**Background**
Police, fire brigades and plant operators need to inspect suspicious or dangerous objects, and move them, without sending a person. They want a radio-controlled, four-wheeled inspection robot with a manipulator arm, for use in buildings, vehicles and streets.

**Goals**
- Handle objects of up to 2 kg anywhere within the arm's reach, which is at least 1.35 m from the arm's base axis, and pick them off the floor.
- Take objects up to 90 mm wide, and keep hold of them if power fails.
- Drive at 0.7 m/s or more, turn on the spot on dry paving, and climb and hold on a 15 degree slope.
- Show the operator the way ahead, the surroundings and the object being gripped.
- Run for 2 hours on 24 V; the battery is changed in the field without tools.

**Constraints**
- Without the arm, at most 700 mm long and 600 mm wide, for bus and train aisles. Ground clearance at least 65 mm.
- At most 65 kg. It drives into its van up ramps.
- Rain and splashes, but no wading. The arm works in wreckage and brush, so nothing along it may snag.
- Emergency stop to ISO 13850. If the radio link is lost, the robot stops by itself and the arm stays up.
- It works with the users' present control station: commands at 868 MHz, video at 1.2 GHz.
- 12 robots a year. Aim for a works cost of 40,000 euros each, with all tooling spread over the first 24.
- The maker is a small builder of special vehicles with a general metal workshop and its own assembly. Outside firms offer casting, moulding, forging, extrusion, printing, gear cutting, sheet work, heat treatment, coating and electronics.

## Design

The arm must be about twice as long as the vehicle under it. That makes 2 kg at full reach the hardest demand, and it puts the heavy things low and the light ones far out. For traction I calculate with the full 65 kg.

**Turning four wheels on one spot**

I take a wheelbase of 344 mm, a track of 454 mm and 260 mm pneumatic tyres. To turn on the spot with steered wheels, all four must swing by 37 degrees (atan 344/454). A swung wheel then reaches 112 mm inward from its middle instead of 42, which takes 70 mm from each side of the room between the wheels. Tub, drives and four added steering drives would have to share what is left. So the wheels stay straight and the robot skids.

Skidding costs torque. At a friction of 0.8, each side needs 0.8 x 65 x 9.81 / 2 x 344/454 x 0.13 = 25 Nm. A 200 W motor at 3,000 rpm gives 0.64 Nm. Through 17:68 and 17:85 gears and 12:30 sprockets, 50:1 in all, that is 0.64 x 50 x 0.85 = 27 Nm, at 60 rpm or 0.82 m/s.

A motor in each wheel would double the drives and brakes, and a lightly loaded wheel would waste its share. One motor a side, with a chain to each axle, can send all its torque to the wheel that grips. If one wheel takes the whole 40 Nm peak, its 05B chain pulls 40 / 0.0383 = 1,044 N, about a quarter of its breaking load. The axle housings are bored 1.5 mm off centre, so turning them takes up chain slack.

A 0.25 Nm spring-applied brake on each motor holds 0.25 x 50 x 2 / 0.13 = 192 N at the tyres, even without gear friction. A 15 degree slope pulls with 165 N.

**A long arm on a short base**

Turret, shoulder and elbow place the jaws, a wrist pitches them and a roll lines them up. I leave out a sixth joint, because its mass would hang at the far end and the vehicle itself can turn. A telescopic forearm would save an elbow, but needs a sliding seal in dirt and cables that change length. Two fixed links of 540 and 598 mm and a 386 mm hand reach 1,524 mm.

With the arm level, I estimate 6.5 kg for the upper arm, 3.9 for the forearm and 1.9 for the gripper, with their centres at about 0.27, 0.84 and 1.32 m. The shoulder then needs (6.5 x 0.27 + 3.9 x 0.84 + 1.9 x 1.32 + 2 x 1.51) x 9.81 = 104 Nm, against a rating of 122. By the same sum the elbow needs 45 of its 70 Nm and the wrist 11 of its 15. On a 15 degree slope the turret sees about 104 x sin 15 = 27 of its 40 Nm.

Half a degree of backlash in a plain planetary gearhead would be 13 mm at the jaws. So each of these four joints ends in a cycloidal reducer with its own cross-roller bearing, and the play of the cheap gearhead ahead of it is divided by 126 to 238, counting the 2:1 bevel pair between them. Complete servo joints would do the same, but four of them would eat too much of the 40,000 euros.

A motor in line with the joint would add 137 mm of width, more than the 130 mm over the shoulder's cheeks. The shoulder, elbow and wrist motors therefore lie inside the tubes and the turret's lies in a box behind the pedestal, each driving through an 18:36 bevel pair.

The links are drawn 6061-T6 tubes, 66 x 2 and 58 x 1.5. At their bored ends the peaks of 240 and 140 Nm give 45 and 47 MPa, and up to three times that beside a screw hole, still well under the alloy's yield. Their root ends are bonded as well as screwed, and the outer ends unscrew for service. Two 8 mm dowels on a 56 mm circle can carry the shoulder's peak alone: 240 / 0.056 / 50.3 mm² = 85 MPa.

Shoulder and elbow are held on both sides. The wrist is held on one, which saves mass but sets the gripper 66 mm to the side.

In the gripper, parallelogram links of 76 mm keep the jaws parallel from 0 to 100 mm. An M8 screw drives them. Its thread rises at only 3 degrees, so it locks itself and the grip needs no brake. Four pillars carry the jaw end from the wrist end, and the blue sheet round them is only a cover.

**Leads that must not catch**

Leads rise through the turret's hollow reducer, run under covers on the far cheeks, pass shoulder and elbow through 17 mm bores in their idle pivots, and go on through the hollow wrist. Loose loops inside take up the swing. Slip rings serve the jaw motor and the gripper camera, which turn with the roll, and the pan head. Round plugs at the shoulder, elbow and hand let the arm come apart.

The battery's main path is fused at 50 A. The stop button opens the contactor and cuts the rail that releases the brakes. A watchdog does the same when the base computer falls silent. On loss of radio the wheels ramp down first. A 3.3 ohm resistor takes braking energy that a full battery refuses.

**Making twelve a year**

Over 24 robots, a mould or a casting pattern rarely pays for itself. The tub is laser-cut 5052 sheet, bent and TIG-welded to milled 6061 flanks. Joint heads, cheeks and hubs are milled or turned from stock. The awkward duct covers, the door frames and the gripper camera's hood are printed in PA12. The ballast is cut from mild steel plate, and four M5 screws hold it through the floor. The gears are hobbed: those of the wheel drives in 42CrMo4 with hardened teeth, the slow pan and roll wheels in aluminium. Motors, reducers, bevel gears, chains, tyres, cameras and radios are bought.

The welded tub gets its door frames, ballast, bumpers and battery cage, then the gearboxes, the chain carriers and wheels, the deck, the turret and the arm from shoulder to gripper. The battery goes in last, through a rear door with two thumb screws. With two screws out, the electronics tray slides out through the front door. The deck lid has a slot, so once the post on the flank is drawn out it slides off sideways with the arm in place.

**What holds, and what does not**

- **2 kg anywhere in reach: met on paper on level ground, missed on slopes.** I estimate that without ballast the empty robot, with its arm stretched forward, would have its mass centre 51 mm inside the front axle. Two kilograms at the tips would use up nearly all of that, and astern they would tip it. A longer wheelbase would help, but costs torque in every turn. So 9 kg of ballast lie midway between the axles, as a 15 mm steel plate under the floor, because the tub is full there: astern, with 44 mm to spare when empty, 55 x 44 + 9 x 172 = 3,968 kg mm hold the load's 2 x 1,325 = 2,650 on level ground. The mass centre then stays (3,968 - 2,650) / 66 = 20 mm inside the axle. On slopes a load chart allows at most 2 kg to 1 m from the turret and 1 kg beyond, less as they steepen. That miss stays open: wheelbase and wheel drives must grow, or the buyer be asked to accept the chart. A sudden stop at full reach is to be tested, and the arm's speed there limited first, as the margin resists only 1.318 x 9.81 = 13 Nm. A sure guard against heavier objects is missing: 3 kg astern tip the robot, and the shoulder's current gives only a rough reading. Strain gauges inside the upper arm's tube must replace it and stop the arm in time. Two kilograms at full reach strain the tube's inner wall by only about 52 millionths, so the gauges' bridge, their amplifier and their leads through the shoulder have to be worked out and tried.
- **Reach: met,** 1,524 mm against 1,350. **Floor pick-up: met,** at about 0.9 m out, with the links spanning 918 of their 1,138 mm.
- **Jaws: met,** 100 mm against 90. That the grip stays without power is to be tested; the grip force also depends on grease.
- **Speed: met,** 0.82 m/s against 0.7. **Turning: not shown,** 27 against 25 Nm, a thin margin on an assumed friction, to be tested on paving; the speed leaves room for a lower gear.
- **Slope: met** for torque, with 165 x 0.13 / 2 = 11 of 27 Nm a side, and brakes, with 192 against 165 N. Stability is to be tested; it drives only with the arm folded. **Van ramps:** the same up to 15 degrees; the buyer must say how steep his are.
- **Views: met ahead and at the jaws,** with cameras in the nose, on the pan-tilt head and on the palm. **Missed astern** with the arm folded: the turret hides asin(69/167) = 24 degrees to each side, so the tail needs a camera.
- **Two hours at 24 V: to be tested.** The pack holds 25.6 x 24 = 614 Wh, which allows a mean of 307 W.
- **Battery change without tools: met,** with two thumb screws, plugs pulled by hand and 174 mm between the door's lugs for the 170 mm pack.
- **Size: met,** 632 x 539 mm against 700 x 600. **Clearance: met,** 77 mm against 65, under the chain carriers and the ballast.
- **Mass: to be weighed.** The design figure is 57 kg, with the ballast. My sum of the pieces comes nearer 64, only 1 kg under the limit, and I use that for tipping.
- **Rain and splashes: to be tested.**
- **Nothing to snag: missed in small ways.** No lead runs outside the arm's links, but the gripper camera stands out on its bracket, and its short tail would lie in the open. So a smooth hood closes over both. Its back still stands 29 mm above the hand, and can catch as the arm is drawn back, so it needs a ramp behind it that turns with the palm, and the square hand a round collar that leads onto it. The zoom camera's lead loops in the open behind its head and flexes with every tilt. It must go in along the tilt axis, as loose cores through the hollow idle pivot, because its 5 mm sheath cannot bend in the 4 mm beside the camera; the cores' way past the camera has to be worked out, and their twist there is to be tested.
- **Emergency stop, radio loss and the present control station: to be tested.** The radios use the given bands, and the four heavy joints have brakes.
- **40,000 euros: not costed.** Untooled parts, bought drives and one joint scheme in three sizes serve it. A fully priced parts list must show it before release.

The model that follows does not yet have the strain gauges, the tail camera, the ramp and collar behind the hood or the new path for the lead. The gauges hold up its release, because without them too heavy an object can tip the robot over; the ramp and collar must be added and the lead moved before it works in brush.

design.py (build123d, millimetres) builds the pieces and their assembly, and ends with product, the parts list, where each made piece names the folder of its shop programs. Its other words: bodies: what moves as one, the first standing still; joins: how the copies of a body hold; joints: a tree, each at 0 in the pose drawn; stops: copies that meet at the end of a range; loops: pins that close a linkage; couples: gears, screws, belts and cables; rolls: how it runs on the floor; cables: drawn only; order: each copy with the way it comes from, and how far; show: about six seconds of the product at work; along: threaded on before the wire is fixed; yearly: how many are made in a year; spec: the ratings, loads, sizes and flows of such a product; drives: what moves each axis; tools: tool points with their payload. Part 1 of 6:

FILE: design.py
"""Four-wheeled inspection robot with a five-joint arm, a parallel gripper and a pan-tilt camera."""

from collections import defaultdict, namedtuple
from contextlib import contextmanager
from functools import cache
from math import acos, asin, atan, atan2, cos, degrees, hypot, pi, radians, sin, tan

from build123d import *


# ---------------------------------------------------------------- standard sizes
PITCH = {2.5: 0.45, 3: 0.5, 4: 0.7, 5: 0.8, 6: 1, 8: 1.25, 22: 1.5}
TAP_DRILL = {2.5: 2.05, 3: 2.5, 4: 3.3, 5: 4.2, 6: 5, 8: 6.8}
CLEARANCE = {2.5: 2.9, 3: 3.4, 4: 4.5, 5: 5.5, 6: 6.6}
COUNTERBORE = {2.5: 5, 3: 6, 4: 8, 5: 10, 6: 11}
CAP_HEAD = {2.5: 4.5, 3: 5.5, 4: 7, 5: 8.5, 6: 10}
BEARINGS = {"686": (6, 13, 5), "688": (8, 16, 5), "6000": (10, 26, 8), "6002": (15, 32, 9), "6004": (20, 42, 12), "6801": (12, 21, 5), "6805": (25, 37, 7)}
KEY_DEPTH = {2: 1.2, 3: 1.8, 4: 2.5, 5: 3, 6: 3.5}  # DIN 6885, in the shaft
DRILL_POINT, JIG_POINT = tan(radians(20)), tan(radians(31))
LEAD_IN, PLAY, PRESS, PIN_PRESS, PIN_PLAY, GLUE_GAP = 0.5, 0.04, 0.04, 0.02, 0.02, 0.06
EDGE_BREAK = 0.3  # milled on the open edges of pieces that are too long for the tumbler
DOWEL_FLOAT = 0.3  # the second dowel of a wide pair lies in a slot, with this much room toward the first and away from it
END_GAP, END_FLOAT, FOAM_T, SPACER_D = 0.5, 0.2, 3, 7  # a shaft ends short of its hub; foam is squeezed from 3 to the 2 of its spacers

# ---------------------------------------------------------------- axes and pose
WHEELBASE, TRACK, TYRE_R = 344, 454, 130
TURRET_X, TURRET_DRIVE_Z, SHOULDER_Z = -13, 347, 568
UPPER_ARM, FOREARM, HAND_OFFSET = 540, 598, 66
CAMERA_X, TILT_Z = -180, 143
PEDESTAL_CLOCK, TURRET_ANGLE, UPPER_ANGLE, FORE_ANGLE, HAND_ANGLE, ROLL_ANGLE, LINK_ANGLE = -30, -50, 56.3, 189.3, 274, 10, 7

# ---------------------------------------------------------------- tub
TUB_X, TUB_Y, FLOOR_Z, TUB_TOP, UNDERCUT = 273, 148, 92, 278, 27
HULL_T, HULL_BEND, SIDE_T, FRAME_T, SEAL_GAP, LID_T = 3, 4, 5, 10, 2, 4
INNER_Y, FRAME_Z, DECK_Z = TUB_Y - SIDE_T, TUB_TOP - FRAME_T, TUB_TOP + SEAL_GAP + LID_T
OPENING_X, OPENING_Y, LID_X, LID_Y, BEAM_HALF, BEAM_RAIL = 255, 128, 267, 142, 72, 24
HATCH_X, HATCH_Y, HATCH_SEAT, LEDGE_T, SEAM = (85, 235), 83, 12, 8, 0.5
JAMB_TOP, DOOR_Y, DOOR_TOP, DOOR_END, DOOR_GAP, THUMB_Y, THUMB_Z, THUMB_L = 184, 108, 196, -219, 1, 97, 165, 20
DOOR_LIP, LIP_SLOPE, DOOR_FOAM, DOOR_FOAM_W, DOOR_SQUEEZE = 20, 20, 4, 6, 1.1
LAND_T, LAND_LAP, LAND_W, SILL_X, SILL_PLAY = 2.5, 10, 11, -234, 0.7  # the doors' frames; their adhesive fills the play at each end of the sill
LAND = HULL_T + DOOR_FOAM - DOOR_SQUEEZE
HULL_PATH = [(-TUB_X, JAMB_TOP), (-TUB_X, FLOOR_Z + UNDERCUT), (UNDERCUT - TUB_X, FLOOR_Z), (TUB_X - UNDERCUT, FLOOR_Z), (TUB_X, FLOOR_Z + UNDERCUT), (TUB_X, JAMB_TOP)]
LUG_T, LUG_Y, LUG_H = 10, 87, 12
DRAIN_D, DRAINS = 8, [(x * 200, y * 128) for x in (-1, 1) for y in (-1, 1)]
BALLAST_X, BALLAST_Y, BALLAST_T, BALLAST_SCREWS = 140, 138, 15, [(x * 105, y * 118) for x in (-1, 1) for y in (-1, 1)]
PORT_Z, PORT_YS, PANEL_Z, PANEL_YS = 251, (-104, 0, 104), 243, (-70, 0, 70)  # rear panel
BUMPER_Z, BUMPER_OUT, BUMPER_D, BRACKET_Y, BRACKET_T, BRACKET_HOLE = 209, 33, 20, 131, 12, 14
BUMPER_STRAIGHT, BUMPER_BEND, BUMPER_SWEEP, BUMPER_TIP = 141, 80, 10, 40
# In the bay x runs forward: the battery lies behind the rear door, where it balances the arm, and the tray behind the front one
BAY = Rot(0, 0, 180)
BATTERY_X, BATTERY_L, BATTERY_W, BATTERY_H, BATTERY_KEY, BATTERY_SOCKET = -243, 200, 170, 84, 12, (60, 50)
INNER_Z, TRAY_T, TRAY_END, TRAY_Y, SPACER_H = FLOOR_Z + HULL_T, 4, 240, 94, 5
TRAY_Z, CAGE_T, CAGE_X, CAGE_Y, CAGE_H, GUIDE_T, GUIDE_FLARE = INNER_Z + TRAY_T, 1.5, (-210, -100), BATTERY_W / 2 + 0.5, BATTERY_H + 0.5, 3, 7
CAGE_PATH = [(-104, 0), (-CAGE_Y, 0), (-CAGE_Y, CAGE_H), (CAGE_Y - BATTERY_KEY, CAGE_H), (CAGE_Y, CAGE_H - BATTERY_KEY), (CAGE_Y, 0), (104, 0)]
CAGE_TOP = INNER_Z + CAGE_H + CAGE_T
SONAR_X, SONAR_Z, SONAR_OUT, SONAR_PITCH, SONAR_EAR = 54, (243, 275), 196, 71, TUB_Y + 4
POST_X, POST_Y, POST_D, POST_Z = 88, 165, 20, (252, 421)
ANTENNAS = {"Command antenna": (245, -117, 233, 14), "Video antenna": (229, 117, 161, 12)}  # x, y, height, foot
SERVO_BOARD, SERVO_HOLES = (64, 34), [(-28.5, 0), (28.5, 0)]
DRIVER_BOARD, DRIVER_HOLES = (80, 70), [(x, y) for x in (-35.5, 35.5) for y in (-30.5, 30.5)]
POWER_BOARD, POWER_HOLES = (84, 170), [(x, y) for x in (-37.5, 37.5) for y in (-80.5, 0, 80.5)]
SERVO_PLUGS = {"feed": (-23, -10.5), "motor": (22, -10.5), "sensor": (23, 11)}
DRIVER_PLUGS = {"feed": (-33, 14), "motor 1": (-33, -14), "motor 2": (33, 14), "motor 3": (33, -14)}
FEEDS = {"turret": -30, "shoulder": -13, "elbow": 13, "forearm": 30, "camera": 47}  # where each board's plug and fuse lie along the power board
POWER_PLUGS = {"supply": (28, -52), "contactor": (12, -74), "resistor": (-2, -27), "coil": (36, -14), "stop": (36, 14), "left": (-33, -67), "right": (-33, -50), **{name: (-33, y) for name, y in FEEDS.items()},
               "right signal": (-35, 66), "left signal": (-27, 66), "computer 1": (-19, 79), "computer 2": (-1, 79), "lamp 1": (14, 79), "lamp 2": (25, 79), "video": (36, 68)}
BOARD_T, HEADER_H, UNIT_FOOT = 1.6, 10, 2.5  # the headers are Micro-Fit
UNITS = {  # bought boxes: length, width, height, the level they stand on, places
    "Wheel drive": (62, 50, 26, TRAY_Z, [(0, -67), (0, 67)]),
    "Computer": (72, 58, 30, TRAY_Z, [(100, -65), (100, 65)]),
    "Contactor": (44, 36, 44, TRAY_Z, [(100, -17.5)]),
    "Brake resistor": (44, 26, 14, INNER_Z, [(150, -120)]),
    "Command radio": (56, 36, 14, CAGE_TOP, [(-155, 40)]),
    "Video transmitter": (50, 30, 16, CAGE_TOP, [(-155, -40)]),
    "Inclinometer": (44, 26, 14, CAGE_TOP, [(-155, -2)]),
}
TRAY_SERVO, TRAY_DRIVER, POWER_AT = (100, 18), (0, 0), (196, 0)

# ---------------------------------------------------------------- wheel drives; z runs outward from the robot's middle
DRIVE_Z, RING_D, RING_T, CARRIER_T, CARRIER_FLOOR, CARRIER_WALL, CARRIER_LID_T = 176, 166, 3, 24, 2.5, 3, 4
CARRIER_IN = TUB_Y + RING_T
CARRIER_OUT = CARRIER_IN + CARRIER_T
AXLE_DROP, CARRIER_TOP_R, CARRIER_END_R, CARRIER_BELLY = DRIVE_Z - TYRE_R, 62, 53, 71
Gear = namedtuple("Gear", "module teeth width")
MOTOR_PINION, FIRST_WHEEL, LAY_PINION, SECOND_WHEEL = Gear(1, 17, 8), Gear(1, 68, 8), Gear(1, 17, 13), Gear(1, 85, 12)
BACKLASH, LAY_BEARING_ANGLE, MOTOR_BEARING_ANGLE = 0.1, 20, 70
GEAR_LID_Z, GEAR_FLOOR_Z, GEAR_BACK_Z, FIRST_Z, SECOND_Z = INNER_Y - 12, 107, 96, 108.5, 118
CHAIN_PITCH, CHAIN_W, DRIVE_TEETH, AXLE_TEETH, CHAIN_MID = 8, 8.6, 12, 30, (CARRIER_IN + CARRIER_FLOOR + CARRIER_OUT) / 2  # ISO 606 05B-1
SPROCKET_Z, CHAIN_Z = (CHAIN_MID - 9, CHAIN_MID + 9), (CHAIN_MID - 5, CHAIN_MID + 5)
AXLE_D, AXLE_END, HUB_FLANGE, RIM_BOLTS, CAP_BOLTS, HUB_D = 20, TRACK / 2 + 18, TRACK / 2 + 10, 82, 38, 50
BEAD_D, TYRE_W = 101.6, 85  # the 4 inch bead seat and the width of a 3.00-4 tyre
RIM_D, BEAD_Z, RIM_FACE, RIM_SPLIT, RIM_FLOOR, RIM_DISH, BOLT_SEAT, KNOBS = 134, 30, 37, 14, 24, 94, 18, 40
HOUSING_D, HOUSING_FLANGE, HOUSING_CIRCLE, HOUSING_PAD, ECCENTRIC, VALVE_R, VALVE_ANGLE = 50, 5, 64, 8, 1.5, 38, 45
VALVE_STEM, VALVE_FOOT, VALVE_WAY, VALVE_LOW = 8, 10, 10.5, RIM_SPLIT - 2.5  # bent Schrader valve TR87, and its way between the rim's halves
WHEEL_MOTOR_D, WHEEL_MOTOR_L = 57, 128

# ---------------------------------------------------------------- arm joints; z runs along the axis from the link's middle to the output side
Reducer = namedtuple("Reducer", "d case_end face out_d out_circle dowel_circle dowel_d dowel_l out_m case_circle case_m case_count case_screw ratio grams")
SIZE_110 = Reducer(110, 38, 46, 84, 56, 56, 8, 14, 5, 98, 5, 8, 35, 119, 2300)
SIZE_80 = Reducer(80, 40, 46, 60, 42, 47, 5, 12, 5, 70, 4, 8, 35, 85, 1150)
SIZE_56 = Reducer(56, 35, 39, 40, 30, None, None, None, 4, 48.5, 3, 4, 30, 63, 420)
SEAT_Z, STUB_D, STUB_END, WHEEL_Z, PILOT_D, HOLLOW_D = 11, 17, -19, (-16, -7), 22, 11
DOWEL_DEPTH, DOWEL_PLAY, PILOT_PLAY, REDUCER_DOWELS, CHEEK_DOWELS = 8.5, 0.05, 0.2, 90, 150  # two dowels locate each face of a hub, and its pilots only lead it on
GUIDE_D, GUIDE_WALL, GUIDE_Z, GUIDE_BORE, TRUNNION_BORE = 10, 0.5, (-25, 66), 10.1, 17
BEVEL_PINION, BEVEL_WHEEL, BEVEL_FACE = 18, 36, 6  # module 1
NOSE_D, NOSE_TIP, MOTOR_CIRCLE, MOTOR_SHAFT, PINION_PIN_Z, MOTOR_KEY_Z = 20, 29, 27, 16, 24, (5, 13)
SQUARE = (0, 90, 180, 270)
Plug = namedtuple("Plug", "foot tube_d tube_wall bore screw_r screw_m screw_angles side_m cable_d cable_angles key_angle bonded")
SHOULDER_PLUG = Plug(80, 66, 2, 54.5, 22.75, 5, (45, 90, 135, 225, 270, 315), 4, 6.5, (-20, 0, 20), 0, True)
ELBOW_PLUG = Plug(50, 66, 2, 54.5, 22.75, 5, (45, 135, 225, 315), 4, 6.5, (-20, 0), 0, False)
WRIST_PLUG = Plug(45, 58, 1.5, 48, 19.75, 4, (45, 135, 225, 315), 3, 7, (0,), 180, False)
TUBE_KEY, PLUG_DOWEL = (4, 12), 4  # they clock each tube to its plug and each plug to its head, on the far side
PLUG_FLANGE, PLUG_FLOOR, PLUG_SCREW_Z, PLUG_BAND, PLUG_WALL, SOCKET_CUT, SOCKET_RUN = 4, 8, 19, 12, 1.5, 0.6, 2  # every spigot is one tube diameter long
COVER_Z, CHEEK_IN, CHEEK_OUT, CHEEK_CIRCLE, TRUNNION_CIRCLE = 53, 55, 65, 34, 37
Duct = namedtuple("Duct", "r length height gap ears")
SHOULDER_DUCT = Duct(56, 78, 42, SEAL_GAP, ((68, -63), (68, 63), (0, -63), (0, 63), (-63, 0)))
ELBOW_DUCT, DUCT_WALL, DUCT_TONGUE = Duct(26.5, 79, 19, 0, ((48, -26), (48, 26))), 2, 35
CONNECTOR_D, CONNECTOR_L, CONNECTOR_X, CONNECTOR_UP = 12, 36, 29, 8  # round in-line plug and socket of the looms, and where it lies on a far cheek
PEDESTAL_D, PEDESTAL_TOP, FLANGE_D, FLANGE_T, FLANGE_CIRCLE, PAD_X, MOUNT_X = 105, 43, 126, 17, 116, 41, 53
PEDESTAL_FOOT, RIM_R, INDEX_ANGLE, STOP_D, STOP_L, STOP_OUT, STOP_FLANGE = TUB_TOP - TURRET_DRIVE_Z, 46.25, -63, 6, 14, 2.5, 12
DRUM_D, DRUM_Z, DRUM_WEB, HUB_CIRCLE, HUB_FLOOR, PLATE_X, PLATE_T = 138, (35, 129), 4, 68, 8, 68, 12
PLATE_Y = TURRET_DRIVE_Z + DRUM_Z[1] + PLATE_T / 2 - SHOULDER_Z
BOX_END, BOX_Y, BOX_Z, BOX_WALL, BOX_SCREWS = 198, 35, (-24, 57), 2.5, [(77, -13), (77, 40)]
SHOULDER_D, SHOULDER_Z_RANGE, SHOULDER_ROOM, COVER_CIRCLE, SHOULDER_HUB_D = 156, (-35, 48), 132, 143, 70
ELBOW_D, ELBOW_HALF, ELBOW_ROOM, ELBOW_CAP_D, ELBOW_HUB_D = 90, 34, 70, 88, 55
BRIDGE_X, FORK_Y, FORK_NOSE = (79, 93), (-38, 33), 28
WRIST_D, WRIST_HALF, WRIST_LID, WRIST_CIRCLE, WRIST_PILOT, WRIST_LIP, BRACKET_Z = 75, 29, 47, 65, 72, 1.5, (59, 73)

# ---------------------------------------------------------------- forearm; z runs from the elbow to the wrist, y up
FORE_D, FORE_BORE, FORE_TUBE = 58, 58 - 2 * WRIST_PLUG.tube_wall, (96, FOREARM - WRIST_PLUG.foot - PLUG_FLANGE)
HOUSING_Z, HOUSING_X, HOUSING_TOP, HOUSING_LOW, HOUSING_R, HOUSING_T = (120, 241), 44, 49, -55, 40, 1.2
HOUSING_PATH = [(HOUSING_X, HOUSING_LOW), (HOUSING_X, HOUSING_TOP), (-HOUSING_X, HOUSING_TOP), (-HOUSING_X, HOUSING_LOW)]
NECK_SPAN, NECK_X, NECK_Y, SLEEVE_D, SLEEVE_BORE, COLLAR_D, COLLAR_BORE, COLLAR_Z = (264, 297), 38, (-36, 52), 68, 65, 78, 73, (378, 412)
SPIGOT_SCREW_Z, SLEEVE_SCREW_Z, RIB_HALF, RIB_TOP, OVAL = 131.5, 311, 11, 50, (-11, 284, 46, 15)
SHELF_T, SHELF_BOARD_Z, END_PLATE_T, LIP, WINDOW_ANGLE = 3, 180, 7, 8, 22

# ---------------------------------------------------------------- gripper; z runs from the wrist to the tips, the jaws open along x
NECK_Z, HAND_Z, HAND_X, HAND_Y, HAND_SEAM, HOOD_SPLIT, HOOD_R, HAND_T = 52, (63, 218), 34, (-44, 37), -4, 106, 28, 1.2
SHELL_PATH = [(HAND_X, HAND_SEAM), (HAND_X, HAND_Y[1]), (-HAND_X, HAND_Y[1]), (-HAND_X, HAND_SEAM)]
HOOD_PATH = [(-HAND_X, HAND_SEAM - 0.4), (-HAND_X, HAND_Y[0]), (HAND_X, HAND_Y[0]), (HAND_X, HAND_SEAM - 0.4)]
BLOCK_Z, ROLL_Z, ROLL_MOTOR_Z, JAW_MOTOR_Z, CROSS_Z, THRUST_Z = 186, 176, 165, 160, 171.5, 214
PILLAR_X, PILLAR_YS, PILLAR_Z = 26.5, (-17, 29.5), (HAND_Z[0] + 14, HAND_Z[1] - 10)  # the frame between cap and bearing block
PILLAR_D, PILLAR_M, PILLAR_STUD, PILLAR_RELIEF, PILLAR_FLATS, PILLAR_SUNK = 10, 5, 9.5, (3.9, 1.6), (6, 74), 4.5
SMALL_PINION, ROLL_WHEEL, PAN_WHEEL = Gear(1, 16, 8), Gear(1, 40, 8), Gear(1, 60, 8)
PALM_Z, PALM_ROOT, PALM_Y, SLOT_Y, INNER_PIVOT, OUTER_PIVOT = 227, 242, 13, 9.5, (18, 279), (28, 249)
LINK_L, LINK_T, LINK_W, CRANK, CRANK_ANGLE, OPENING, FINGER_TIP, PAD_T, NUT_HALF, NUT_PIN = 76, 3, 9, 11, 21, 100, 31, 3, 5, 4
SCREW_M, STOP_NUT_T, JAW_SCREW_Z, KNUCKLE_L, FINGER_LAND_X = 8, 4, JAW_MOTOR_Z + 4 + END_FLOAT, 12, 1
OPEN_ANGLE = degrees(asin(OPENING / 2 / LINK_L))
EYE_PIVOT, EYE_X, EYE_T = (42, 238), 19, 1.5
EYE_HOOD_T, EYE_HOOD_Y, EYE_HOOD_Z = 2, (PALM_Y + 0.2, 66.3), (225.7, 254.5)
EYE_PATH = [(-EYE_X, EYE_PIVOT[0] + 8), (-EYE_X, PALM_Y), (EYE_X, PALM_Y), (EYE_X, EYE_PIVOT[0] + 8)]

# ---------------------------------------------------------------- camera head; z runs up from the deck
BASE_H, BASE_WALL, DISC_Z, PAN_Z, RING_TOP, PAN_D, PAN_MOTOR_ANGLE, SCOOP_X, SCOOP_ANGLE = 38, 3, 44, 47, 83, 148, 162, -58, 38
YOKE_X, YOKE_Y, YOKE_T, YOKE_COVER, BODY_X, BODY_Y, BODY_Z, LENS_Z = 43, 31, 6, 18, (-48, 44), 30, (-31, 27), -2


# ================================================================ sketches and features
def polar(r, angle, centre=(0, 0)):
    return centre[0] + r * cos(radians(angle)), centre[1] + r * sin(radians(angle))


def circle_of(d, count, start=0):
    return [polar(d / 2, start + 360 * k / count) for k in range(count)]


def mirrored(*points):
    """The points and their twins across x = 0."""
    return [*points, *((-p[0], *p[1:]) for p in reversed(points) if p[0])]


def at(x, y, z, way=(0, 0, 1)):
    """A place on a face, with +z pointing out of it."""
    return Plane((x, y, z), z_dir=way).location


def on(points, z, way=1):
    return [Pos(x, y, z) * Rot(0 if way > 0 else 180, 0, 0) for x, y in points]


def radial(r, z, angles):
    return [Rot(0, 0, a) * Pos(r, 0, z) * Rot(0, 90, 0) for a in angles]


def within(frame, places):
    return [frame * p for p in places]


def deeper(places, depth):
    return [p * Pos(0, 0, -depth) for p in places]


def behind(places, depth):
    """The same holes, seen from the other side of a wall."""
    return [p * Pos(0, 0, -depth) * Rot(180, 0, 0) for p in places]


def joined_up(corners):
    """A face from corners that are single points, or arcs of three points."""
    edges = [Edge.make_three_point_arc(*c) for c in corners if len(c) == 3]
    edges += [Edge.make_line(a[-1], b[0]) for a, b in zip(corners, corners[1:] + corners[:1]) if (Vector(a[-1]) - Vector(b[0])).length > 1e-6]
    return Face(Wire(edges))


def poly(*points):
    """A polygon; a third number rounds that corner."""
    corners = []
    for before, p, after in zip(points[-1:] + points[:-1], points, points[1:] + points[:1]):
        here, r = Vector(p[:2]), p[2] if len(p) > 2 else 0
        a, b = (Vector(before[:2]) - here).normalized(), (Vector(after[:2]) - here).normalized()
        half = radians(a.get_angle(b)) / 2
        corners.append([here + a * (r / tan(half)), here + (a + b).normalized() * (r / sin(half) - r), here + b * (r / tan(half))] if r else [here])
    return joined_up(corners)


def rect(x0, x1, y0, y1, r=0):
    return poly((x0, y0, r), (x1, y0, r), (x1, y1, r), (x0, y1, r))


def disc(d, x=0, y=0):
    return Face(Wire.make_circle(d / 2, Plane((x, y, 0))))


def wrap(*circles):
    """The outline that runs anticlockwise round circles (x, y, r); a negative r is a hollow, 0 a corner."""
    normals = [degrees(atan2(b[1] - a[1], b[0] - a[0]) - acos((a[2] - b[2]) / hypot(b[0] - a[0], b[1] - a[1]))) for a, b in zip(circles, circles[1:] + circles[:1])]
    corners = []
    for (x, y, r), come, go in zip(circles, normals[-1:] + normals[:-1], normals):
        sweep = (go - come) % 360 if r > 0 else -((come - go) % 360)
        corners.append([polar(r, come + sweep * k / 2, (x, y)) for k in range(3)] if r else [(x, y)])
    return joined_up(corners)


def keyhole(r, half, end, blend, corner=0):
    """A circle with a tongue of that half width that runs to x = end, blended into it."""
    x = ((r + blend) ** 2 - (half + blend) ** 2) ** 0.5
    angle = degrees(atan2(half + blend, x))
    hollow = [polar(blend, a, (x, half + blend)) for a in (270, 225 + angle / 2, 180 + angle)]
    tip = [polar(corner, a, (end - corner, half - corner)) for a in (0, 45, 90)] if corner else [(end, half)]
    flip = lambda arc: [(u, -v) for u, v in reversed(arc)]
    return joined_up([tip, hollow, [polar(r, a) for a in (angle, 180, -angle)], flip(hollow), flip(tip)])


def folded(path, t, r):
    """The section of a bent sheet that lies to the left of the path, with inside radius r."""
    ways = [(Vector(b) - Vector(a)).normalized() for a, b in zip(path, path[1:])]
    under, over = [], []
    for p, a, b in zip(path, ways[:1] + ways, ways + ways[-1:]):
        turn = a.cross(b).Z
        shift = Vector(-a.Y - b.Y, a.X + b.X) * (t / (1 + a.dot(b)))
        under.append((*p, 0 if abs(turn) < 1e-9 else r + t * (turn > 0)))
        over.append((p[0] + shift.X, p[1] + shift.Y, 0 if abs(turn) < 1e-9 else r + t * (turn < 0)))
    return poly(*under, *reversed(over))


def flank(module, teeth, backlash):
    """Radius and half angle of a 20 degree involute tooth, at the root and at three places up its flank."""
    r = module * teeth / 2
    base, root, tip = r * cos(radians(20)), r - 1.25 * module, r + module
    involute = lambda rho: tan(acos(base / rho)) - acos(base / rho)
    half = lambda rho: degrees((pi * module / 2 - backlash) / (2 * r) + involute(r) - involute(rho))
    low = max(base + 0.02, root + 0.25 * module)
    return [(root, half(low) + degrees(0.1 * module / root)), *((rho, half(rho)) for rho in (low, (low + tip) / 2, tip))]


def toothed(gear):
    """A spur gear's outline, with a tooth on +x."""
    root, *rise = flank(gear.module, gear.teeth, BACKLASH)
    corners = []
    for k in range(gear.teeth):
        a = 360 * k / gear.teeth
        corners += [[polar(root[0], a - root[1])], [polar(r, a - h) for r, h in rise], [polar(r, a + h) for r, h in rise[::-1]], [polar(root[0], a + root[1])]]
    return joined_up(corners)


def centres(a, b):
    return a.module * (a.teeth + b.teeth) / 2


def meshing(a, a_angle, b, bearing):
    """The angle at which gear b, which lies from gear a on that bearing, meshes with it."""
    return bearing + 180 + 180 / b.teeth - (a_angle - bearing) * a.teeth / b.teeth


def pad(outlines, z0, z1, plane=Plane.XY, mode=Mode.ADD):
    with BuildSketch(plane.offset(min(z0, z1))) as sketch:
        for outline in outlines if isinstance(outlines, list) else [outlines]:
            add(outline)
    extrude(sketch.sketch, abs(z1 - z0), dir=plane.z_dir, mode=mode)


def pocket(outlines, z0, z1, plane=Plane.XY):
    pad(outlines, z0, z1, plane, Mode.SUBTRACT)


def keep(outlines, z0, z1, plane=Plane.XY):
    pad(outlines, z0, z1, plane, Mode.INTERSECT)


def spun(*profile):
    """A solid of revolution about z from corners (diameter, z); a third number chamfers that corner."""
    points = []
    for before, p, after in zip(profile[-1:] + profile[:-1], profile, profile[1:] + profile[:1]):
        here = Vector(p[0] / 2, 0, p[1])
        points += [here + (Vector(q[0] / 2, 0, q[1]) - here).normalized() * p[2] for q in (before, after)] if len(p) > 2 else [here]
    return Solid.revolve(Face(Wire.make_polygon(points)), 360, Axis.Z)


def turn(*profile, places=(Location(),), mode=Mode.ADD):
    with Locations(*places):
        add(spun(*profile), mode=mode)


def sink(places, *steps):
    """Round holes from corners (diameter, depth)."""
    turn((0, -steps[0][1]), *((d, -z) for d, z in steps if d), (0, -steps[-1][1]), places=places, mode=Mode.SUBTRACT)


def drilled(places, d, depth, point=0, above=0):
    sink(places, (d, -above), (d, depth), *[(0, depth + d / 2 * point)] * bool(point))


def seat(places, d, depth):
    """A bore that something fits into, with its lead-in."""
    sink(places, (d + 2 * LEAD_IN, 0), (d, LEAD_IN), (d, depth))


def tapped(places, m, grip, above=0):
    """Blind threads for screws that go in by grip."""
    thread, core = grip + 1.5 * PITCH[m], TAP_DRILL[m]
    end = thread + 2 * PITCH[m]
    sink(places, (m, -above), (m, thread), (core, thread), (core, end), (0, end + core / 2 * DRILL_POINT))


def tapped_through(places, m, depth, above=0):
    drilled(places, m, depth, above=above)


def pressed(places, d, depth, point=0):
    """Reamed holes that grip a dowel."""
    drilled(places, round(d - PIN_PRESS, 2), depth, point)


def hole_and_slot(points, d, z0, z1):
    """For two dowels that are fast in the other part: a reamed hole locates the piece, and a slot that points to it clocks it."""
    first, second = points
    bearing = degrees(atan2(second[1] - first[1], second[0] - first[0]))
    drilled(on([first], z1), d, z1 - z0)
    pocket(wrap(*((*polar(end * DOWEL_FLOAT, bearing, second), (d + DOWEL_PLAY) / 2) for end in (-1, 1))), z0, z1)


def cleared(places, m, depth, sunk=0, above=0):
    """Clearance holes, counterbored by sunk."""
    head = [(COUNTERBORE[m], -above), (COUNTERBORE[m], sunk), (CLEARANCE[m], sunk)] if sunk else [(CLEARANCE[m], -above)]
    sink(places, *head, (CLEARANCE[m], depth))


def countersunk(places, m, depth):
    sink(places, (2.24 * m + 0.2, -0.1), (CLEARANCE[m], (2.24 * m - CLEARANCE[m]) / 2), (CLEARANCE[m], depth))


def key_outline(width, z0, z1):
    return wrap((0, z0 + width / 2, width / 2), (0, z1 - width / 2, width / 2))


def keyseat(d, width, z0, z1, angle=0):
    pocket(key_outline(width, z0, z1), d / 2 - KEY_DEPTH[width], d / 2 + 1, Plane.YZ.rotated((0, 0, angle)))


def keyway_depth(d, width):
    return d / 2 + width - KEY_DEPTH[width] + 0.3


def keyway(d, width, z0, z1):
    pocket(rect(0, keyway_depth(d, width), -width / 2, width / 2), z0, z1)


def rim_of(part, axis, end):
    """The outer edges of the face at one end of a part."""
    return part.faces().sort_by(axis)[end].outer_wire().edges()


def rounded(outline, r):
    """An outline with its hollow corners rounded; a negative r rounds the others."""
    edges = outline.outer_wire().offset_2d(r).offset_2d(-r).edges()
    return Face(Wire([Edge.make_line(edge @ 0, edge @ 1) if edge.geom_type == GeomType.LINE else Edge.make_three_point_arc(edge @ 0, edge @ 0.5, edge @ 1) for edge in edges]))


def bossed(outline, points, d, blend):
    """A pocket's outline that leaves a blended boss round each screw."""
    return rounded((outline - [disc(d, *p) for p in points]).face(), -blend)


def blended(outlines, r):
    """Outlines that overlap, as one face with its hollow corners rounded."""
    return rounded((outlines[0] + outlines[1:]).face(), r)


def kidney(r, start, end, width):
    """A slot along a circle, between two angles."""
    half, middle = width / 2, (start + end) / 2
    tip = lambda angle, way: [polar(half, angle + way * a, polar(r, angle)) for a in (0, 90, 180)]
    return joined_up([[polar(r + half, a) for a in (start, middle, end)], tip(end, 1), [polar(r - half, a) for a in (end, middle, start)], tip(start, -1)[::-1]])


ACROSS = Plane.XZ  # sketches in x and z, extruded along -y
ALONG = Rot(0, 90, 0)  # z along a link's x
FLIP = Rot(180, 0, 0)
UPRIGHT = Rot(90, 0, 0)  # y up, z toward the robot's left flank
ENDS = [Location(), Rot(0, 0, 180)]


# ================================================================ tub
LID_SCREWS = [(x, y * 135.5) for x in (-225, -92, 92, 225) for y in (-1, 1)] + [(x * 261, y) for x in (-1, 1) for y in (-105, -35, 35, 105)]
BEAM_SCREWS = [(TURRET_X + x, y * 135.5) for x in (-57, -19, 19, 57) for y in (-1, 1)]
FILLER_SCREWS = [(TURRET_X + x * 55, y) for x in (-1, 1) for y in (75, 118)]
HATCH_SCREWS = [(sum(HATCH_X) / 2 + x * (HATCH_X[1] - HATCH_X[0] - HATCH_SEAT) / 2, y * (HATCH_Y - HATCH_SEAT / 2)) for x in (-1, 0, 1) for y in (-1, 0, 1) if x or y]
DECK_HOLE, DECK_LEADS = (12, 20), [(-4, 2, 3.5), (-2, -5, 2), (4, 3, 2.5)]  # under the camera: its place and size, and the leads in it
TRAY_STUDS, TRAY_SCREWS = ([(x, y * 87) for y in (-1, 1)] for x in (BATTERY_X + BATTERY_L + 6, 204))
CAGE_STUDS = [(x, y * 97) for x in (-200, -110) for y in (-1, 1)]
NOSE = Pos(-TUB_X, 0, 0) * Rot(0, 0, -90) * UPRIGHT
PANEL_HOLE = 22.3  # IEC 60947
PORTS = [Pos(-TUB_X, y, PORT_Z) * Rot(0, -90, 0) for y in PORT_YS]
PORT_SCREWS = circle_of(31, 3, 180)
PANEL = [Pos(TUB_X, y, PANEL_Z) * Rot(0, 90, 0) for y in PANEL_YS]
BRACKET_HOLES = [at(-TUB_X, y * BRACKET_Y, BUMPER_Z + z * BRACKET_HOLE, (-1, 0, 0)) for y in (-1, 1) for z in (-1, 1)]
THUMB_SCREWS = [at(-TUB_X, y * THUMB_Y, THUMB_Z, (-1, 0, 0)) for y in (-1, 1)]
LUG_SCREW = (LAND + LAND_T + LUG_T / 2 - TUB_X, THUMB_Z)
SONAR_SCREWS = mirrored((62, 254), (62, 270))
SOCKET_SCREWS, SONAR_LEAD = [(POST_X - 9, 246), (POST_X + 9, 246)], (0, 263.5)
CARRIER_BOLTS = [(-22, 44), (0, 49), (22, 44), (-22, -50), (0, -54), (22, -50)]
CAMERA_BOLTS, CORNER_BOLTS = [(x, y * 33) for x in (20, 50) for y in (-1, 1)], [(67.5, y * 35.5) for y in (-1, 1)]
PEDESTAL = Pos(TURRET_X, 0, TURRET_DRIVE_Z) * Rot(0, 0, PEDESTAL_CLOCK)
FLANGE_SCREWS = circle_of(FLANGE_CIRCLE, 6, 30)


@cache
def make_hull():
    """The floor and both doors' jambs in one bent sheet, drawn upright."""
    with BuildPart() as hull:
        pad(folded(HULL_PATH, HULL_T, HULL_BEND), -INNER_Y, INNER_Y)
        pocket([rect(x * (TUB_X + 1), -x * DOOR_END, FLOOR_Z - 1, DOOR_TOP + 1) for x in (-1, 1)], -DOOR_Y, DOOR_Y)
        drilled(within(UPRIGHT.inverse() * BAY, on(TRAY_STUDS + CAGE_STUDS, INNER_Z)), 4, HULL_T)
        drilled(within(UPRIGHT.inverse() * BAY, on(unit_holes(INNER_Z), INNER_Z)), 3, HULL_T)
        cleared(within(UPRIGHT.inverse() * BAY, on(TRAY_SCREWS, INNER_Z)), 4, HULL_T)
        drilled(within(UPRIGHT.inverse(), on(DRAINS, INNER_Z)), DRAIN_D, HULL_T)
        cleared(within(UPRIGHT.inverse(), on(BALLAST_SCREWS, INNER_Z)), 5, HULL_T)
    return hull.part


@cache
def make_ballast_plate():
    """9 kg of mild steel under the floor, midway between the axles, against tipping. Its blind threads let no water in."""
    with BuildPart() as plate:
        pad(rect(-BALLAST_X, BALLAST_X, -BALLAST_Y, BALLAST_Y, 8), FLOOR_Z - BALLAST_T, FLOOR_Z)
        chamfer(rim_of(plate, Axis.Z, 0), 5)
        tapped(on(BALLAST_SCREWS, FLOOR_Z), 5, 9)
    return plate.part


def lintel_outline():
    return poly(*mirrored((DOOR_Y, DOOR_TOP), (DOOR_Y, JAMB_TOP), (INNER_Y, JAMB_TOP), (INNER_Y, FRAME_Z)))


@cache
def make_nose_plate():
    """Welded in above the door."""
    lying = lambda places: within(NOSE.inverse(), places)
    with BuildPart() as plate:
        pad(lintel_outline(), -HULL_T, 0)
        drilled(lying(PORTS), PANEL_HOLE, HULL_T)
        tapped_through(lying([port * p for port in PORTS for p in on(PORT_SCREWS, 0)]), 3, HULL_T)
        cleared(lying(BRACKET_HOLES), 5, HULL_T)
    return plate.part


@cache
def make_tail_plate():
    with BuildPart() as plate:
        pad(lintel_outline(), -HULL_T, 0)
        drilled(within((ENDS[1] * NOSE).inverse(), PANEL), PANEL_HOLE, HULL_T)
        cleared(within(NOSE.inverse(), BRACKET_HOLES), 5, HULL_T)
    return plate.part


@cache
def make_side_plate():
    corners = [(-TUB_X, TUB_TOP, 5), *((*p, HULL_T + HULL_BEND) for p in HULL_PATH[1:-1]), (TUB_X, TUB_TOP, 5)]
    with BuildPart() as plate:
        pad(poly(*corners), INNER_Y, TUB_Y)
        fillet(rim_of(plate, Axis.Z, -1), 4)
        pocket([rect(x * 118, x * 248, FLOOR_Z + 18, FRAME_Z - 10, 12) for x in (-1, 1)], INNER_Y, INNER_Y + 2.5)
        seat(on([(0, DRIVE_Z)], TUB_Y), 50, SIDE_T)
        cleared(on([(x, DRIVE_Z + y) for x, y in CARRIER_BOLTS], TUB_Y), 6, SIDE_T)
        countersunk(on(mirrored(LUG_SCREW), TUB_Y), 4, SIDE_T)
        tapped_through(on(SONAR_SCREWS, TUB_Y), 3, SIDE_T)
        tapped_through(on(SOCKET_SCREWS, TUB_Y), 5, SIDE_T)
        drilled(on([SONAR_LEAD], TUB_Y), 6.5, SIDE_T)
    return plate.part


@cache
def make_deck_frame():
    with BuildPart() as frame:
        pad(rect(-TUB_X, TUB_X, -INNER_Y, INNER_Y), FRAME_Z, TUB_TOP)
        fillet(frame.edges().filter_by(Axis.Y).group_by(Axis.Z)[-1], 5)
        pocket(rect(-OPENING_X, OPENING_X, -OPENING_Y, OPENING_Y, 8), FRAME_Z, TUB_TOP)
        pocket(rect(TURRET_X - BEAM_HALF - 0.2, TURRET_X + BEAM_HALF + 0.2, -TUB_Y, TUB_Y), TUB_TOP - FRAME_T / 2, TUB_TOP)
        tapped(on(LID_SCREWS, TUB_TOP), 4, 6)
        tapped_through(on(BEAM_SCREWS, TUB_TOP), 4, FRAME_T)
    return frame.part


@cache
def make_deck_beam():
    """Ties the pedestal to both flanks."""
    x0, x1 = TURRET_X - BEAM_HALF, TURRET_X + BEAM_HALF
    with BuildPart() as beam:
        pad(rect(x0, x1, 0.5 - OPENING_Y, OPENING_Y - 0.5), FRAME_Z, TUB_TOP)
        pad(rect(x0, x1, 0.5 - INNER_Y, INNER_Y - 0.5), TUB_TOP - FRAME_T / 2, TUB_TOP)
        pocket([rect(x0 + BEAM_RAIL, x1 - BEAM_RAIL, y * 70, y * 120, 10) for y in (-1, 1)], FRAME_Z, TUB_TOP)
        seat(on([(TURRET_X, 0)], TUB_TOP), 98, 3.5)
        pocket(disc(60, TURRET_X), FRAME_Z, TUB_TOP)
        tapped_through(within(PEDESTAL, on(FLANGE_SCREWS, PEDESTAL_FOOT)), 6, FRAME_T)
        tapped(on(FILLER_SCREWS, TUB_TOP), 4, 6)
        countersunk(on(BEAM_SCREWS, TUB_TOP), 4, FRAME_T)
    return beam.part


@cache
def make_deck_gasket():
    x0, x1 = TURRET_X - BEAM_HALF, TURRET_X + BEAM_HALF
    with BuildPart() as gasket:
        pad(rect(-LID_X, LID_X, -LID_Y, LID_Y, 4), 0, FOAM_T)
        pocket([rect(-OPENING_X, x0, -OPENING_Y, OPENING_Y, 8), rect(x1, OPENING_X, -OPENING_Y, OPENING_Y, 8), disc(FLANGE_D + 0.5, TURRET_X)], 0, FOAM_T)
        drilled(on(LID_SCREWS + FILLER_SCREWS, FOAM_T), SPACER_D, FOAM_T)
    return gasket.part


@cache
def make_deck_lid():
    """With the post drawn, it slides off sideways while the arm stays on."""
    r = FLANGE_D / 2 + SEAM
    with BuildPart() as lid:
        pad(rect(-LID_X, LID_X, -LID_Y, LID_Y), 0, LID_T)
        pocket(wrap((TURRET_X, 0, r), (TURRET_X, 2 * LID_Y, r)), 0, LID_T)
        fillet([edge for edge in lid.edges().filter_by(Axis.Z) if abs(edge.center().Y) > r], 4)
        fillet(rim_of(lid, Axis.Z, -1), 2)
        pocket([hatch_outline(SEAM), disc(DECK_HOLE[1], CAMERA_X + DECK_HOLE[0])], 0, LID_T)
        chamfer([edge for opening in lid.faces().sort_by(Axis.Z)[-1].inner_wires() for edge in opening.edges()], EDGE_BREAK)
        pocket([rect(x0, x1, y * y0, y * (OPENING_Y - 5), 8) for x0, x1, y0 in ((HATCH_X[0] - 15, 215, HATCH_Y + 9), (5 - OPENING_X, TURRET_X - BEAM_HALF - 5, 45)) for y in (-1, 1)], 0, 2)
        countersunk(on(LID_SCREWS, LID_T), 4, LID_T)
        tapped_through(on(shifted(CAMERA_BOLTS, [(CAMERA_X, 0)]), LID_T), 4, LID_T)
        tapped_through(on(shifted(CORNER_BOLTS, [(CAMERA_X, 0)]), LID_T), 3, LID_T)
        drilled(on([a[:2] for a in ANTENNAS.values()], LID_T), 8.2, LID_T)
    return lid.part


@cache
def make_deck_filler():
    """Closes the lid's slot beside the pedestal."""
    with BuildPart() as filler:
        pad(rect(TURRET_X - FLANGE_D / 2, TURRET_X + FLANGE_D / 2, 25, LID_Y, 2), 0, LID_T)
        pocket(disc(FLANGE_D + 2 * SEAM, TURRET_X), 0, LID_T)
        countersunk(on(FILLER_SCREWS, LID_T), 4, LID_T)
    return filler.part


def hatch_outline(grow=0):
    return rect(HATCH_X[0] - grow, HATCH_X[1] + grow, -HATCH_Y - grow, HATCH_Y + grow, max(4, 8 + grow))


@cache
def make_hatch():
    """Lies flush in the rear deck, over the terminals of the switches and the charging socket."""
    thick = LID_T - SEAL_GAP
    with BuildPart() as hatch:
        pad(hatch_outline(), 0, thick)
        countersunk(on(HATCH_SCREWS, thick), 3, thick)
    return hatch.part


@cache
def make_hatch_ledge():
    with BuildPart() as ledge:
        pad(hatch_outline(4), -LEDGE_T, 0)
        pocket(hatch_outline(-HATCH_SEAT), -LEDGE_T, 0)
        tapped(on(HATCH_SCREWS, 0), 3, 4)
    return ledge.part


@cache
def make_hatch_gasket():
    with BuildPart() as gasket:
        pad(hatch_outline(), 0, FOAM_T)
        pocket(hatch_outline(-HATCH_SEAT), 0, FOAM_T)
        drilled(on(HATCH_SCREWS, FOAM_T), SPACER_D, FOAM_T)
    return gasket.part


def door_path(inset=0):
    """The door's outer face, from its top edge round the undercut to the end of its sloping lip."""
    return [(-TUB_X, DOOR_TOP - DOOR_GAP - inset), *HULL_PATH[1:3], polar(DOOR_LIP - inset, -LIP_SLOPE, HULL_PATH[2])]


def behind_door(depth, inset=0):
    return folded(door_path(inset), depth, HULL_T + HULL_BEND - depth)


@cache
def make_door():
    with BuildPart() as door:
        pad(behind_door(HULL_T), DOOR_GAP - DOOR_Y, DOOR_Y - DOOR_GAP)
        cleared(within(UPRIGHT.inverse(), THUMB_SCREWS), 6, HULL_T)
    return door.part


@cache
def make_door_frame():
    """Bonded behind the opening, it is the face that the door's foam seals on. Two pads under the thumb screws set the squeeze,
    and the door's lip runs onto a hook under the sill, which wedges it shut."""
    (heel, _), (tip_x, tip_z) = door_path()[2:]
    line, edge, lap, hook = [(-TUB_X, DOOR_TOP + LAND_LAP), *HULL_PATH[1:3], (DOOR_END, FLOOR_Z)], DOOR_END - 0.2, DOOR_END + LAND_LAP, tip_z - LAND_T
    sill = poly((heel, INNER_Z + 1), (heel, FLOOR_Z + 1), (tip_x, tip_z + 1), (tip_x, tip_z), (tip_x - 4, tip_z), (tip_x - 7, tip_z - 1.2), (tip_x - 7, hook), (edge, hook, 2),
                (edge, FLOOR_Z - LAND_T, 2), (lap, FLOOR_Z - LAND_T), (lap, FLOOR_Z), (edge, FLOOR_Z), (edge, INNER_Z + 1))
    with BuildPart() as frame:
        pad(folded(line, LAND + LAND_T, 1) - folded(line, HULL_T, HULL_BEND), -DOOR_Y - LAND_LAP, DOOR_Y + LAND_LAP)
        pad(sill, SILL_PLAY - DOOR_Y, DOOR_Y - SILL_PLAY)
        pocket(behind_door(LAND, -DOOR_GAP), -DOOR_Y, DOOR_Y)
        pocket(poly((-TUB_X, tip_z + 1), (SILL_X, tip_z + 1), (SILL_X, INNER_Z), (lap, INNER_Z), (lap, DOOR_TOP - LAND_W), (-TUB_X, DOOR_TOP - LAND_W)), LAND_W - DOOR_Y, DOOR_Y - LAND_W)
        pad([rect(THUMB_Z - LUG_H / 2, THUMB_Z + LUG_H / 2, y * LUG_Y, y * (THUMB_Y + 2.5)) for y in (-1, 1)], HULL_T - TUB_X, LAND + LAND_T - TUB_X, Plane.YZ)
        cleared(within(UPRIGHT.inverse(), THUMB_SCREWS), 6, LAND + LAND_T)
    return frame.part


@cache
def make_door_lug():
    """Lies behind the door's frame, along y."""
    with BuildPart() as lug:
        pad(rect(-LUG_T / 2, LUG_T / 2, LUG_Y, INNER_Y), -LUG_H / 2, LUG_H / 2)
        tapped_through([at(LUG_T / 2, THUMB_Y, 0, (1, 0, 0))], 6, LUG_T)
        tapped([at(0, INNER_Y, 0, (0, 1, 0))], 4, 11)
    return lug.part


@cache
def make_door_pad():
    """Foam, squeezed by a quarter, that keeps the battery against the tray's edge."""
    with BuildPart() as block:
        pad(rect(HULL_T - TUB_X, BATTERY_X + 9.5, -50, 50), 136, 156)
    return block.part


@cache
def make_battery_cage():
    """A hat section along z, whose bevelled corner lets the pack in one way round only."""
    with BuildPart() as cage:
        pad(folded(CAGE_PATH, CAGE_T, CAGE_T), *CAGE_X)
        cleared([at(y, CAGE_T, x, (0, 1, 0)) for x, y in CAGE_STUDS], 4, CAGE_T)
        drilled([at(y, CAGE_H + CAGE_T, x, (0, 1, 0)) for x, y in unit_holes(CAGE_TOP)], 3, CAGE_T)
    return cage.part

@cache
def make_battery_guide():
    """Lies on the cage's foot, and steers the pack from the door into the cage's mouth."""
    mouth, nose, foot, edge, jamb = CAGE_X[0] - 1, BATTERY_X + 3, CAGE_Y + 2 * CAGE_T + 0.5, CAGE_PATH[-1][0], DOOR_Y - LAND_W - 0.5
    with BuildPart() as guide:
        pad(poly((nose, CAGE_Y + GUIDE_FLARE, 2), (mouth - 5, CAGE_Y - 0.2), (mouth, CAGE_Y - 0.2), (mouth, foot, 1), (CAGE_X[1], foot, 2), (CAGE_X[1], edge, 2), (mouth, edge, 2),
                 (mouth, jamb, 2), (nose, jamb, 1)), 0, GUIDE_T)
        cleared(on(CAGE_STUDS[1::2], GUIDE_T), 4, GUIDE_T)
    return guide.part


def unit_screws(name):
    return [(x * (UNITS[name][0] / 2 + 4), 0) for x in (-1, 1)]


def shifted(points, offsets):
    return [(x + u, y + v) for u, v in offsets for x, y in points]


def unit_holes(level):
    return [p for name, (*_, z, places) in UNITS.items() if z == level for p in shifted(unit_screws(name), places)]


@cache
def make_electronics_tray():
    """Carries the electronics and leads their heat into the floor. Its rear slots lie under two shouldered studs, so with two screws out it slides through the front door."""
    holes = shifted(SERVO_HOLES, [TRAY_SERVO]) + shifted(DRIVER_HOLES, [TRAY_DRIVER]) + shifted(POWER_HOLES, [POWER_AT]) + unit_holes(TRAY_Z)
    windows = [(TRAY_SERVO, 21, 13), (TRAY_DRIVER, 29, 34), (POWER_AT, 30, 78), *((p, 29, 21) for p in UNITS["Computer"][-1]), (*UNITS["Contactor"][-1], 18, 13)]
    start = BATTERY_X + BATTERY_L
    with BuildPart() as tray:
        pad(rect(start, TRAY_END, -TRAY_Y, TRAY_Y, 2), 0, TRAY_T)
        pocket([rect(x - u, x + u, y - v, y + v, 4) for (x, y), u, v in windows], 0, TRAY_T)
        pocket([shape for x, y in TRAY_STUDS for shape in (wrap((start, y, 2.25), (x + 0.5, y, 2.25)), poly((start - 1, y - 5), (start + 3, y - 1), (start + 3, y + 1), (start - 1, y + 5)))], 0, TRAY_T)
        tapped_through(on(holes, TRAY_T), 3, TRAY_T)
        tapped_through(on(TRAY_SCREWS, TRAY_T), 4, TRAY_T)
    return tray.part


@cache
def make_board(size, holes):
    """A bare circuit board."""
    with BuildPart() as board:
        pad(rect(-size[0] / 2, size[0] / 2, -size[1] / 2, size[1] / 2), 0, BOARD_T)
        drilled(on(holes, BOARD_T), 3.2, BOARD_T)
    return board.part


def make_servo_board():
    return make_board(SERVO_BOARD, tuple(SERVO_HOLES))


def make_driver_board():
    return make_board(DRIVER_BOARD, tuple(DRIVER_HOLES))


def make_power_board():
    return make_board(POWER_BOARD, tuple(POWER_HOLES))


def bumper_line():
    """Half of the bumper's centre line: the bend's start, middle and end, and the tip."""
    bend = [polar(BUMPER_BEND, 180 - a, (BUMPER_BEND, BUMPER_STRAIGHT)) for a in (0, BUMPER_SWEEP / 2, BUMPER_SWEEP)]
    return [*bend, polar(BUMPER_TIP, 90 - BUMPER_SWEEP, bend[-1])]


@cache
def make_bumper():
    right = bumper_line()
    left = [(x, -y) for x, y in reversed(right)]
    with BuildPart() as bumper:
        with BuildLine():
            Line(*left[:2])
            ThreePointArc(*left[1:])
            Line(left[-1], right[0])
            ThreePointArc(*right[:3])
            Line(*right[2:])
        with BuildSketch(Plane(left[0], z_dir=Vector(left[1]) - Vector(left[0]))):
            Circle(BUMPER_D / 2)
            Circle(BUMPER_D / 2 - 2, mode=Mode.SUBTRACT)
        sweep()
    return bumper.part


@cache
def make_bumper_bracket():
    with BuildPart() as bracket:
        pad(poly((0, -25), (0, 25), (-15, 25, 3), (2 - BUMPER_OUT, 12), (2 - BUMPER_OUT, -12), (-15, -25, 3)), -BRACKET_T / 2, BRACKET_T / 2)
        pocket(disc(BUMPER_D, -BUMPER_OUT), -BRACKET_T, BRACKET_T)
        tapped([at(0, y * BRACKET_HOLE, 0, (1, 0, 0)) for y in (-1, 1)], 5, 9)
    return bracket.part


@cache
def make_end_plug(head, height, stem, length):
    """A flat head on a stem that is glued in."""
    with BuildPart() as plug:
        turn((0, -length), (stem, -length, LEAD_IN), (stem, 0), (head, 0), (head, height, LEAD_IN), (0, height))
    return plug.part


@cache
def make_port_bezel():
    with BuildPart() as bezel:
        turn((16.1, -12, 0.3), (22, -12, LEAD_IN), (22, 0), (40, 0), (40, 6, 1), (13, 6, 1), (13, 4), (16.1, 4))
        countersunk(on(PORT_SCREWS, 6), 3, 6)
    return bezel.part


@cache
def make_sonar_box():
    low, high = SONAR_Z
    with BuildPart() as box:
        pad(rect(-SONAR_X, SONAR_X, low, high, 2), TUB_Y, SONAR_OUT)
        chamfer(rim_of(box, Axis.Z, -1), 1)
        pad(rect(-68, 68, low + 6, high, 2), TUB_Y, SONAR_EAR)
        pocket(rect(4 - SONAR_X, SONAR_X - 4, low + 2.5, high - 2.5, 6), TUB_Y, SONAR_OUT - 6)
        pocket(disc(RING_D + 2, 0, DRIVE_Z), TUB_Y, CARRIER_IN + 0.5)
        seat(on(mirrored((SONAR_PITCH / 2, (low + high) / 2)), SONAR_OUT), 18, 6)
        cleared(on(SONAR_SCREWS, SONAR_EAR), 3, SONAR_EAR - TUB_Y)
    return box.part


POST_SET_SCREW = at(POST_X + 16, 264, POST_Y, (1, 0, 0))


@cache
def make_post_socket():
    with BuildPart() as socket:
        pad(poly((POST_X - 16, TUB_Y), (POST_X + 16, TUB_Y), (POST_X + 16, 180, 4), (POST_X - 16, 180, 4)), -SONAR_Z[1], -238, ACROSS)
        seat([at(POST_X, SONAR_Z[1], POST_Y, (0, 1, 0))], POST_D + 0.1, SONAR_Z[1] - POST_Z[0])
        cleared(on(SOCKET_SCREWS, 180), 5, 180 - TUB_Y, sunk=7)
        tapped_through([POST_SET_SCREW], 5, 10)
    return socket.part


@cache
def make_post():
    with BuildPart() as post:
        turn((0, POST_Z[0]), (POST_D, POST_Z[0], 1), (POST_D, POST_Z[1], LEAD_IN), (0, POST_Z[1]))
        tapped(on([(0, 0)], POST_Z[1]), 8, 16)
    return post.part


# ================================================================ wheel drives
LAY = polar(centres(LAY_PINION, SECOND_WHEEL), LAY_BEARING_ANGLE)
MOTOR_AT = polar(centres(MOTOR_PINION, FIRST_WHEEL), MOTOR_BEARING_ANGLE, LAY)
AXLES = [(-WHEELBASE / 2, -AXLE_DROP), (WHEELBASE / 2, -AXLE_DROP)]
CHAIN_ANGLES = [degrees(atan2(y, x)) for x, y in AXLES]
HOUSINGS = [polar(ECCENTRIC, angle, axle) for angle, axle in zip(CHAIN_ANGLES, AXLES)]
HOUSING_FRAMES = [Pos(*centre, 0) * Rot(0, 0, angle) for centre, angle in zip(HOUSINGS, CHAIN_ANGLES)]
GEAR_SCREWS = [(-50, 6), (-37, -35), (39, -36), (87, 3), (91, 61.5), (45.5, 80.7)]
GEAR_DOWELS = [(-41, 30), (69, -18)]
WHEEL_MOTOR_SCREWS = shifted(circle_of(40, 4, 25), [MOTOR_AT])
CARRIER_SCREWS = mirrored((42, 45.8), (110, 22.6), (189, 0.6), (223, -46.5), (173, -95.9), (105, -76.1), (43, -67.5))
ACCESS_SCREWS = [(-23, 45), (23, 45), (0, -21)]
HOUSING_SCREWS = circle_of(HOUSING_CIRCLE, 4, 45)
RIM_SCREWS = circle_of(73, 4, 30) + circle_of(73, 4, 60)
GEAR_POCKETS = [(*polar(32, a), 24) for a in (88, 137, 186, 235, 284, 333)] + [(*polar(30, 43), 16), (52, -6, 14), (74, 16, 16)]


def gearbox_outline():
    return wrap((0, -4, 56), (*LAY, 47), (*MOTOR_AT, 33.5), (-2, 4, 55))


@cache
def make_gear_case():
    """Holds both gear stages in a thin wall with a boss at each screw and dowel.
    It is open behind its two sealed (2RS) bearings, so that an anvil backs their inner rings while the shafts are pressed in."""
    outline = blended([wrap((0, 0, 49), (*LAY, 40.5), (*MOTOR_AT, 29)), *(disc(11, *p) for p in GEAR_SCREWS + GEAR_DOWELS + [bolt for bolt in CARRIER_BOLTS if bolt[1] > 0])], 9.5)
    with BuildPart() as case:
        pad(outline, GEAR_BACK_Z, GEAR_LID_Z)
        pocket(wrap((0, 0, 45.5), (*LAY, 37), (*MOTOR_AT, 25)), GEAR_FLOOR_Z, GEAR_LID_Z)
        pocket([disc(d, x, y) for x, y, d in GEAR_POCKETS], GEAR_BACK_Z + 2.5, GEAR_FLOOR_Z)
        for centre, (_, outside, width) in (((0, 0), BEARINGS["6002"]), (LAY, BEARINGS["6000"])):
            seat(on([centre], GEAR_FLOOR_Z), outside, width)
            pocket(disc(outside - 5, *centre), GEAR_BACK_Z, GEAR_FLOOR_Z)
        seat(on([MOTOR_AT], GEAR_BACK_Z, -1), 25, GEAR_FLOOR_Z - GEAR_BACK_Z)
        cleared(on(WHEEL_MOTOR_SCREWS, GEAR_FLOOR_Z), 4, GEAR_FLOOR_Z - GEAR_BACK_Z, sunk=5)
        tapped(on(GEAR_SCREWS, GEAR_LID_Z), 4, 9)
        pressed(on(GEAR_DOWELS, GEAR_LID_Z), 5, 8, DRILL_POINT)
    return case.part


@cache
def make_gear_lid():
    """Bolts to the flank from inside. It is pressed on by the inner rings of its bearings, through the opening behind each."""
    thick = INNER_Y - GEAR_LID_Z
    with BuildPart() as lid:
        pad(gearbox_outline(), GEAR_LID_Z, INNER_Y)
        for centre, (_, outside, width) in (((0, 0), BEARINGS["6002"]), (LAY, BEARINGS["6000"])):
            seat(on([centre], GEAR_LID_Z, -1), outside, width + END_FLOAT)
            pocket(disc(outside - 5, *centre), GEAR_LID_Z, INNER_Y)
        pocket([disc(d, x, y) for x, y, d in GEAR_POCKETS] + [disc(44, *MOTOR_AT)], GEAR_LID_Z, INNER_Y - 2.5)
        pocket([disc(7, x, z - DRIVE_Z) for x, z in SOCKET_SCREWS], INNER_Y - 1, INNER_Y)  # room for the tips of the post socket's screws
        cleared(on(GEAR_SCREWS, INNER_Y), 4, thick, sunk=5)
        tapped_through(on(CARRIER_BOLTS, INNER_Y), 6, thick)
        hole_and_slot(GEAR_DOWELS, 5, GEAR_LID_Z, INNER_Y)
    return lid.part


@cache
def make_pinion(gear, bore, hub, hub_length):
    """Teeth from z = 0 up, the hub with its set screw below."""
    with BuildPart() as pinion:
        pad(toothed(gear), 0, gear.width)
        turn((0, -hub_length), (hub, -hub_length, 0.3), (hub, 0), (0, 0))
        sink(on([(0, 0)], -hub_length, -1), (bore + 0.6, 0), (bore, 0.3), (bore, hub_length + gear.width))
        tapped_through(radial(hub / 2, 2.5 - hub_length, [0]), 3, hub / 2 - 1)
    return pinion.part


def make_motor_pinion(stock=0):
    return make_pinion(MOTOR_PINION, 8 - stock, 14, 8)


def make_small_pinion():
    return make_pinion(SMALL_PINION, 6, 12, 5)


@cache
def make_gear_wheel(gear, bore, key):
    """A keyed wheel with six lightening holes."""
    rim = gear.module * (gear.teeth - 10)
    hub = round(bore) + 11
    with BuildPart() as wheel:
        pad(toothed(gear), 0, gear.width)
        seat(on([(0, 0)], gear.width), bore, gear.width)
        keyway(bore, key, 0, gear.width)
        drilled(on(circle_of((rim + hub) / 2, 6, 30), gear.width), round((rim - hub) / 2) - 2, gear.width)
    return wheel.part


def make_first_wheel(stock=0):
    return make_gear_wheel(FIRST_WHEEL, 12 - stock, 4)


def make_second_wheel(stock=0):
    return make_gear_wheel(SECOND_WHEEL, 15 - stock, 5)


LAY_TEETH_Z = SECOND_Z - 1
LAY_SEATS = [(10, GEAR_FLOOR_Z - 8, GEAR_FLOOR_Z), (12 + PRESS, GEAR_FLOOR_Z, FIRST_Z + FIRST_WHEEL.width), (10, GEAR_LID_Z, GEAR_LID_Z + 8)]  # diameter, from, to
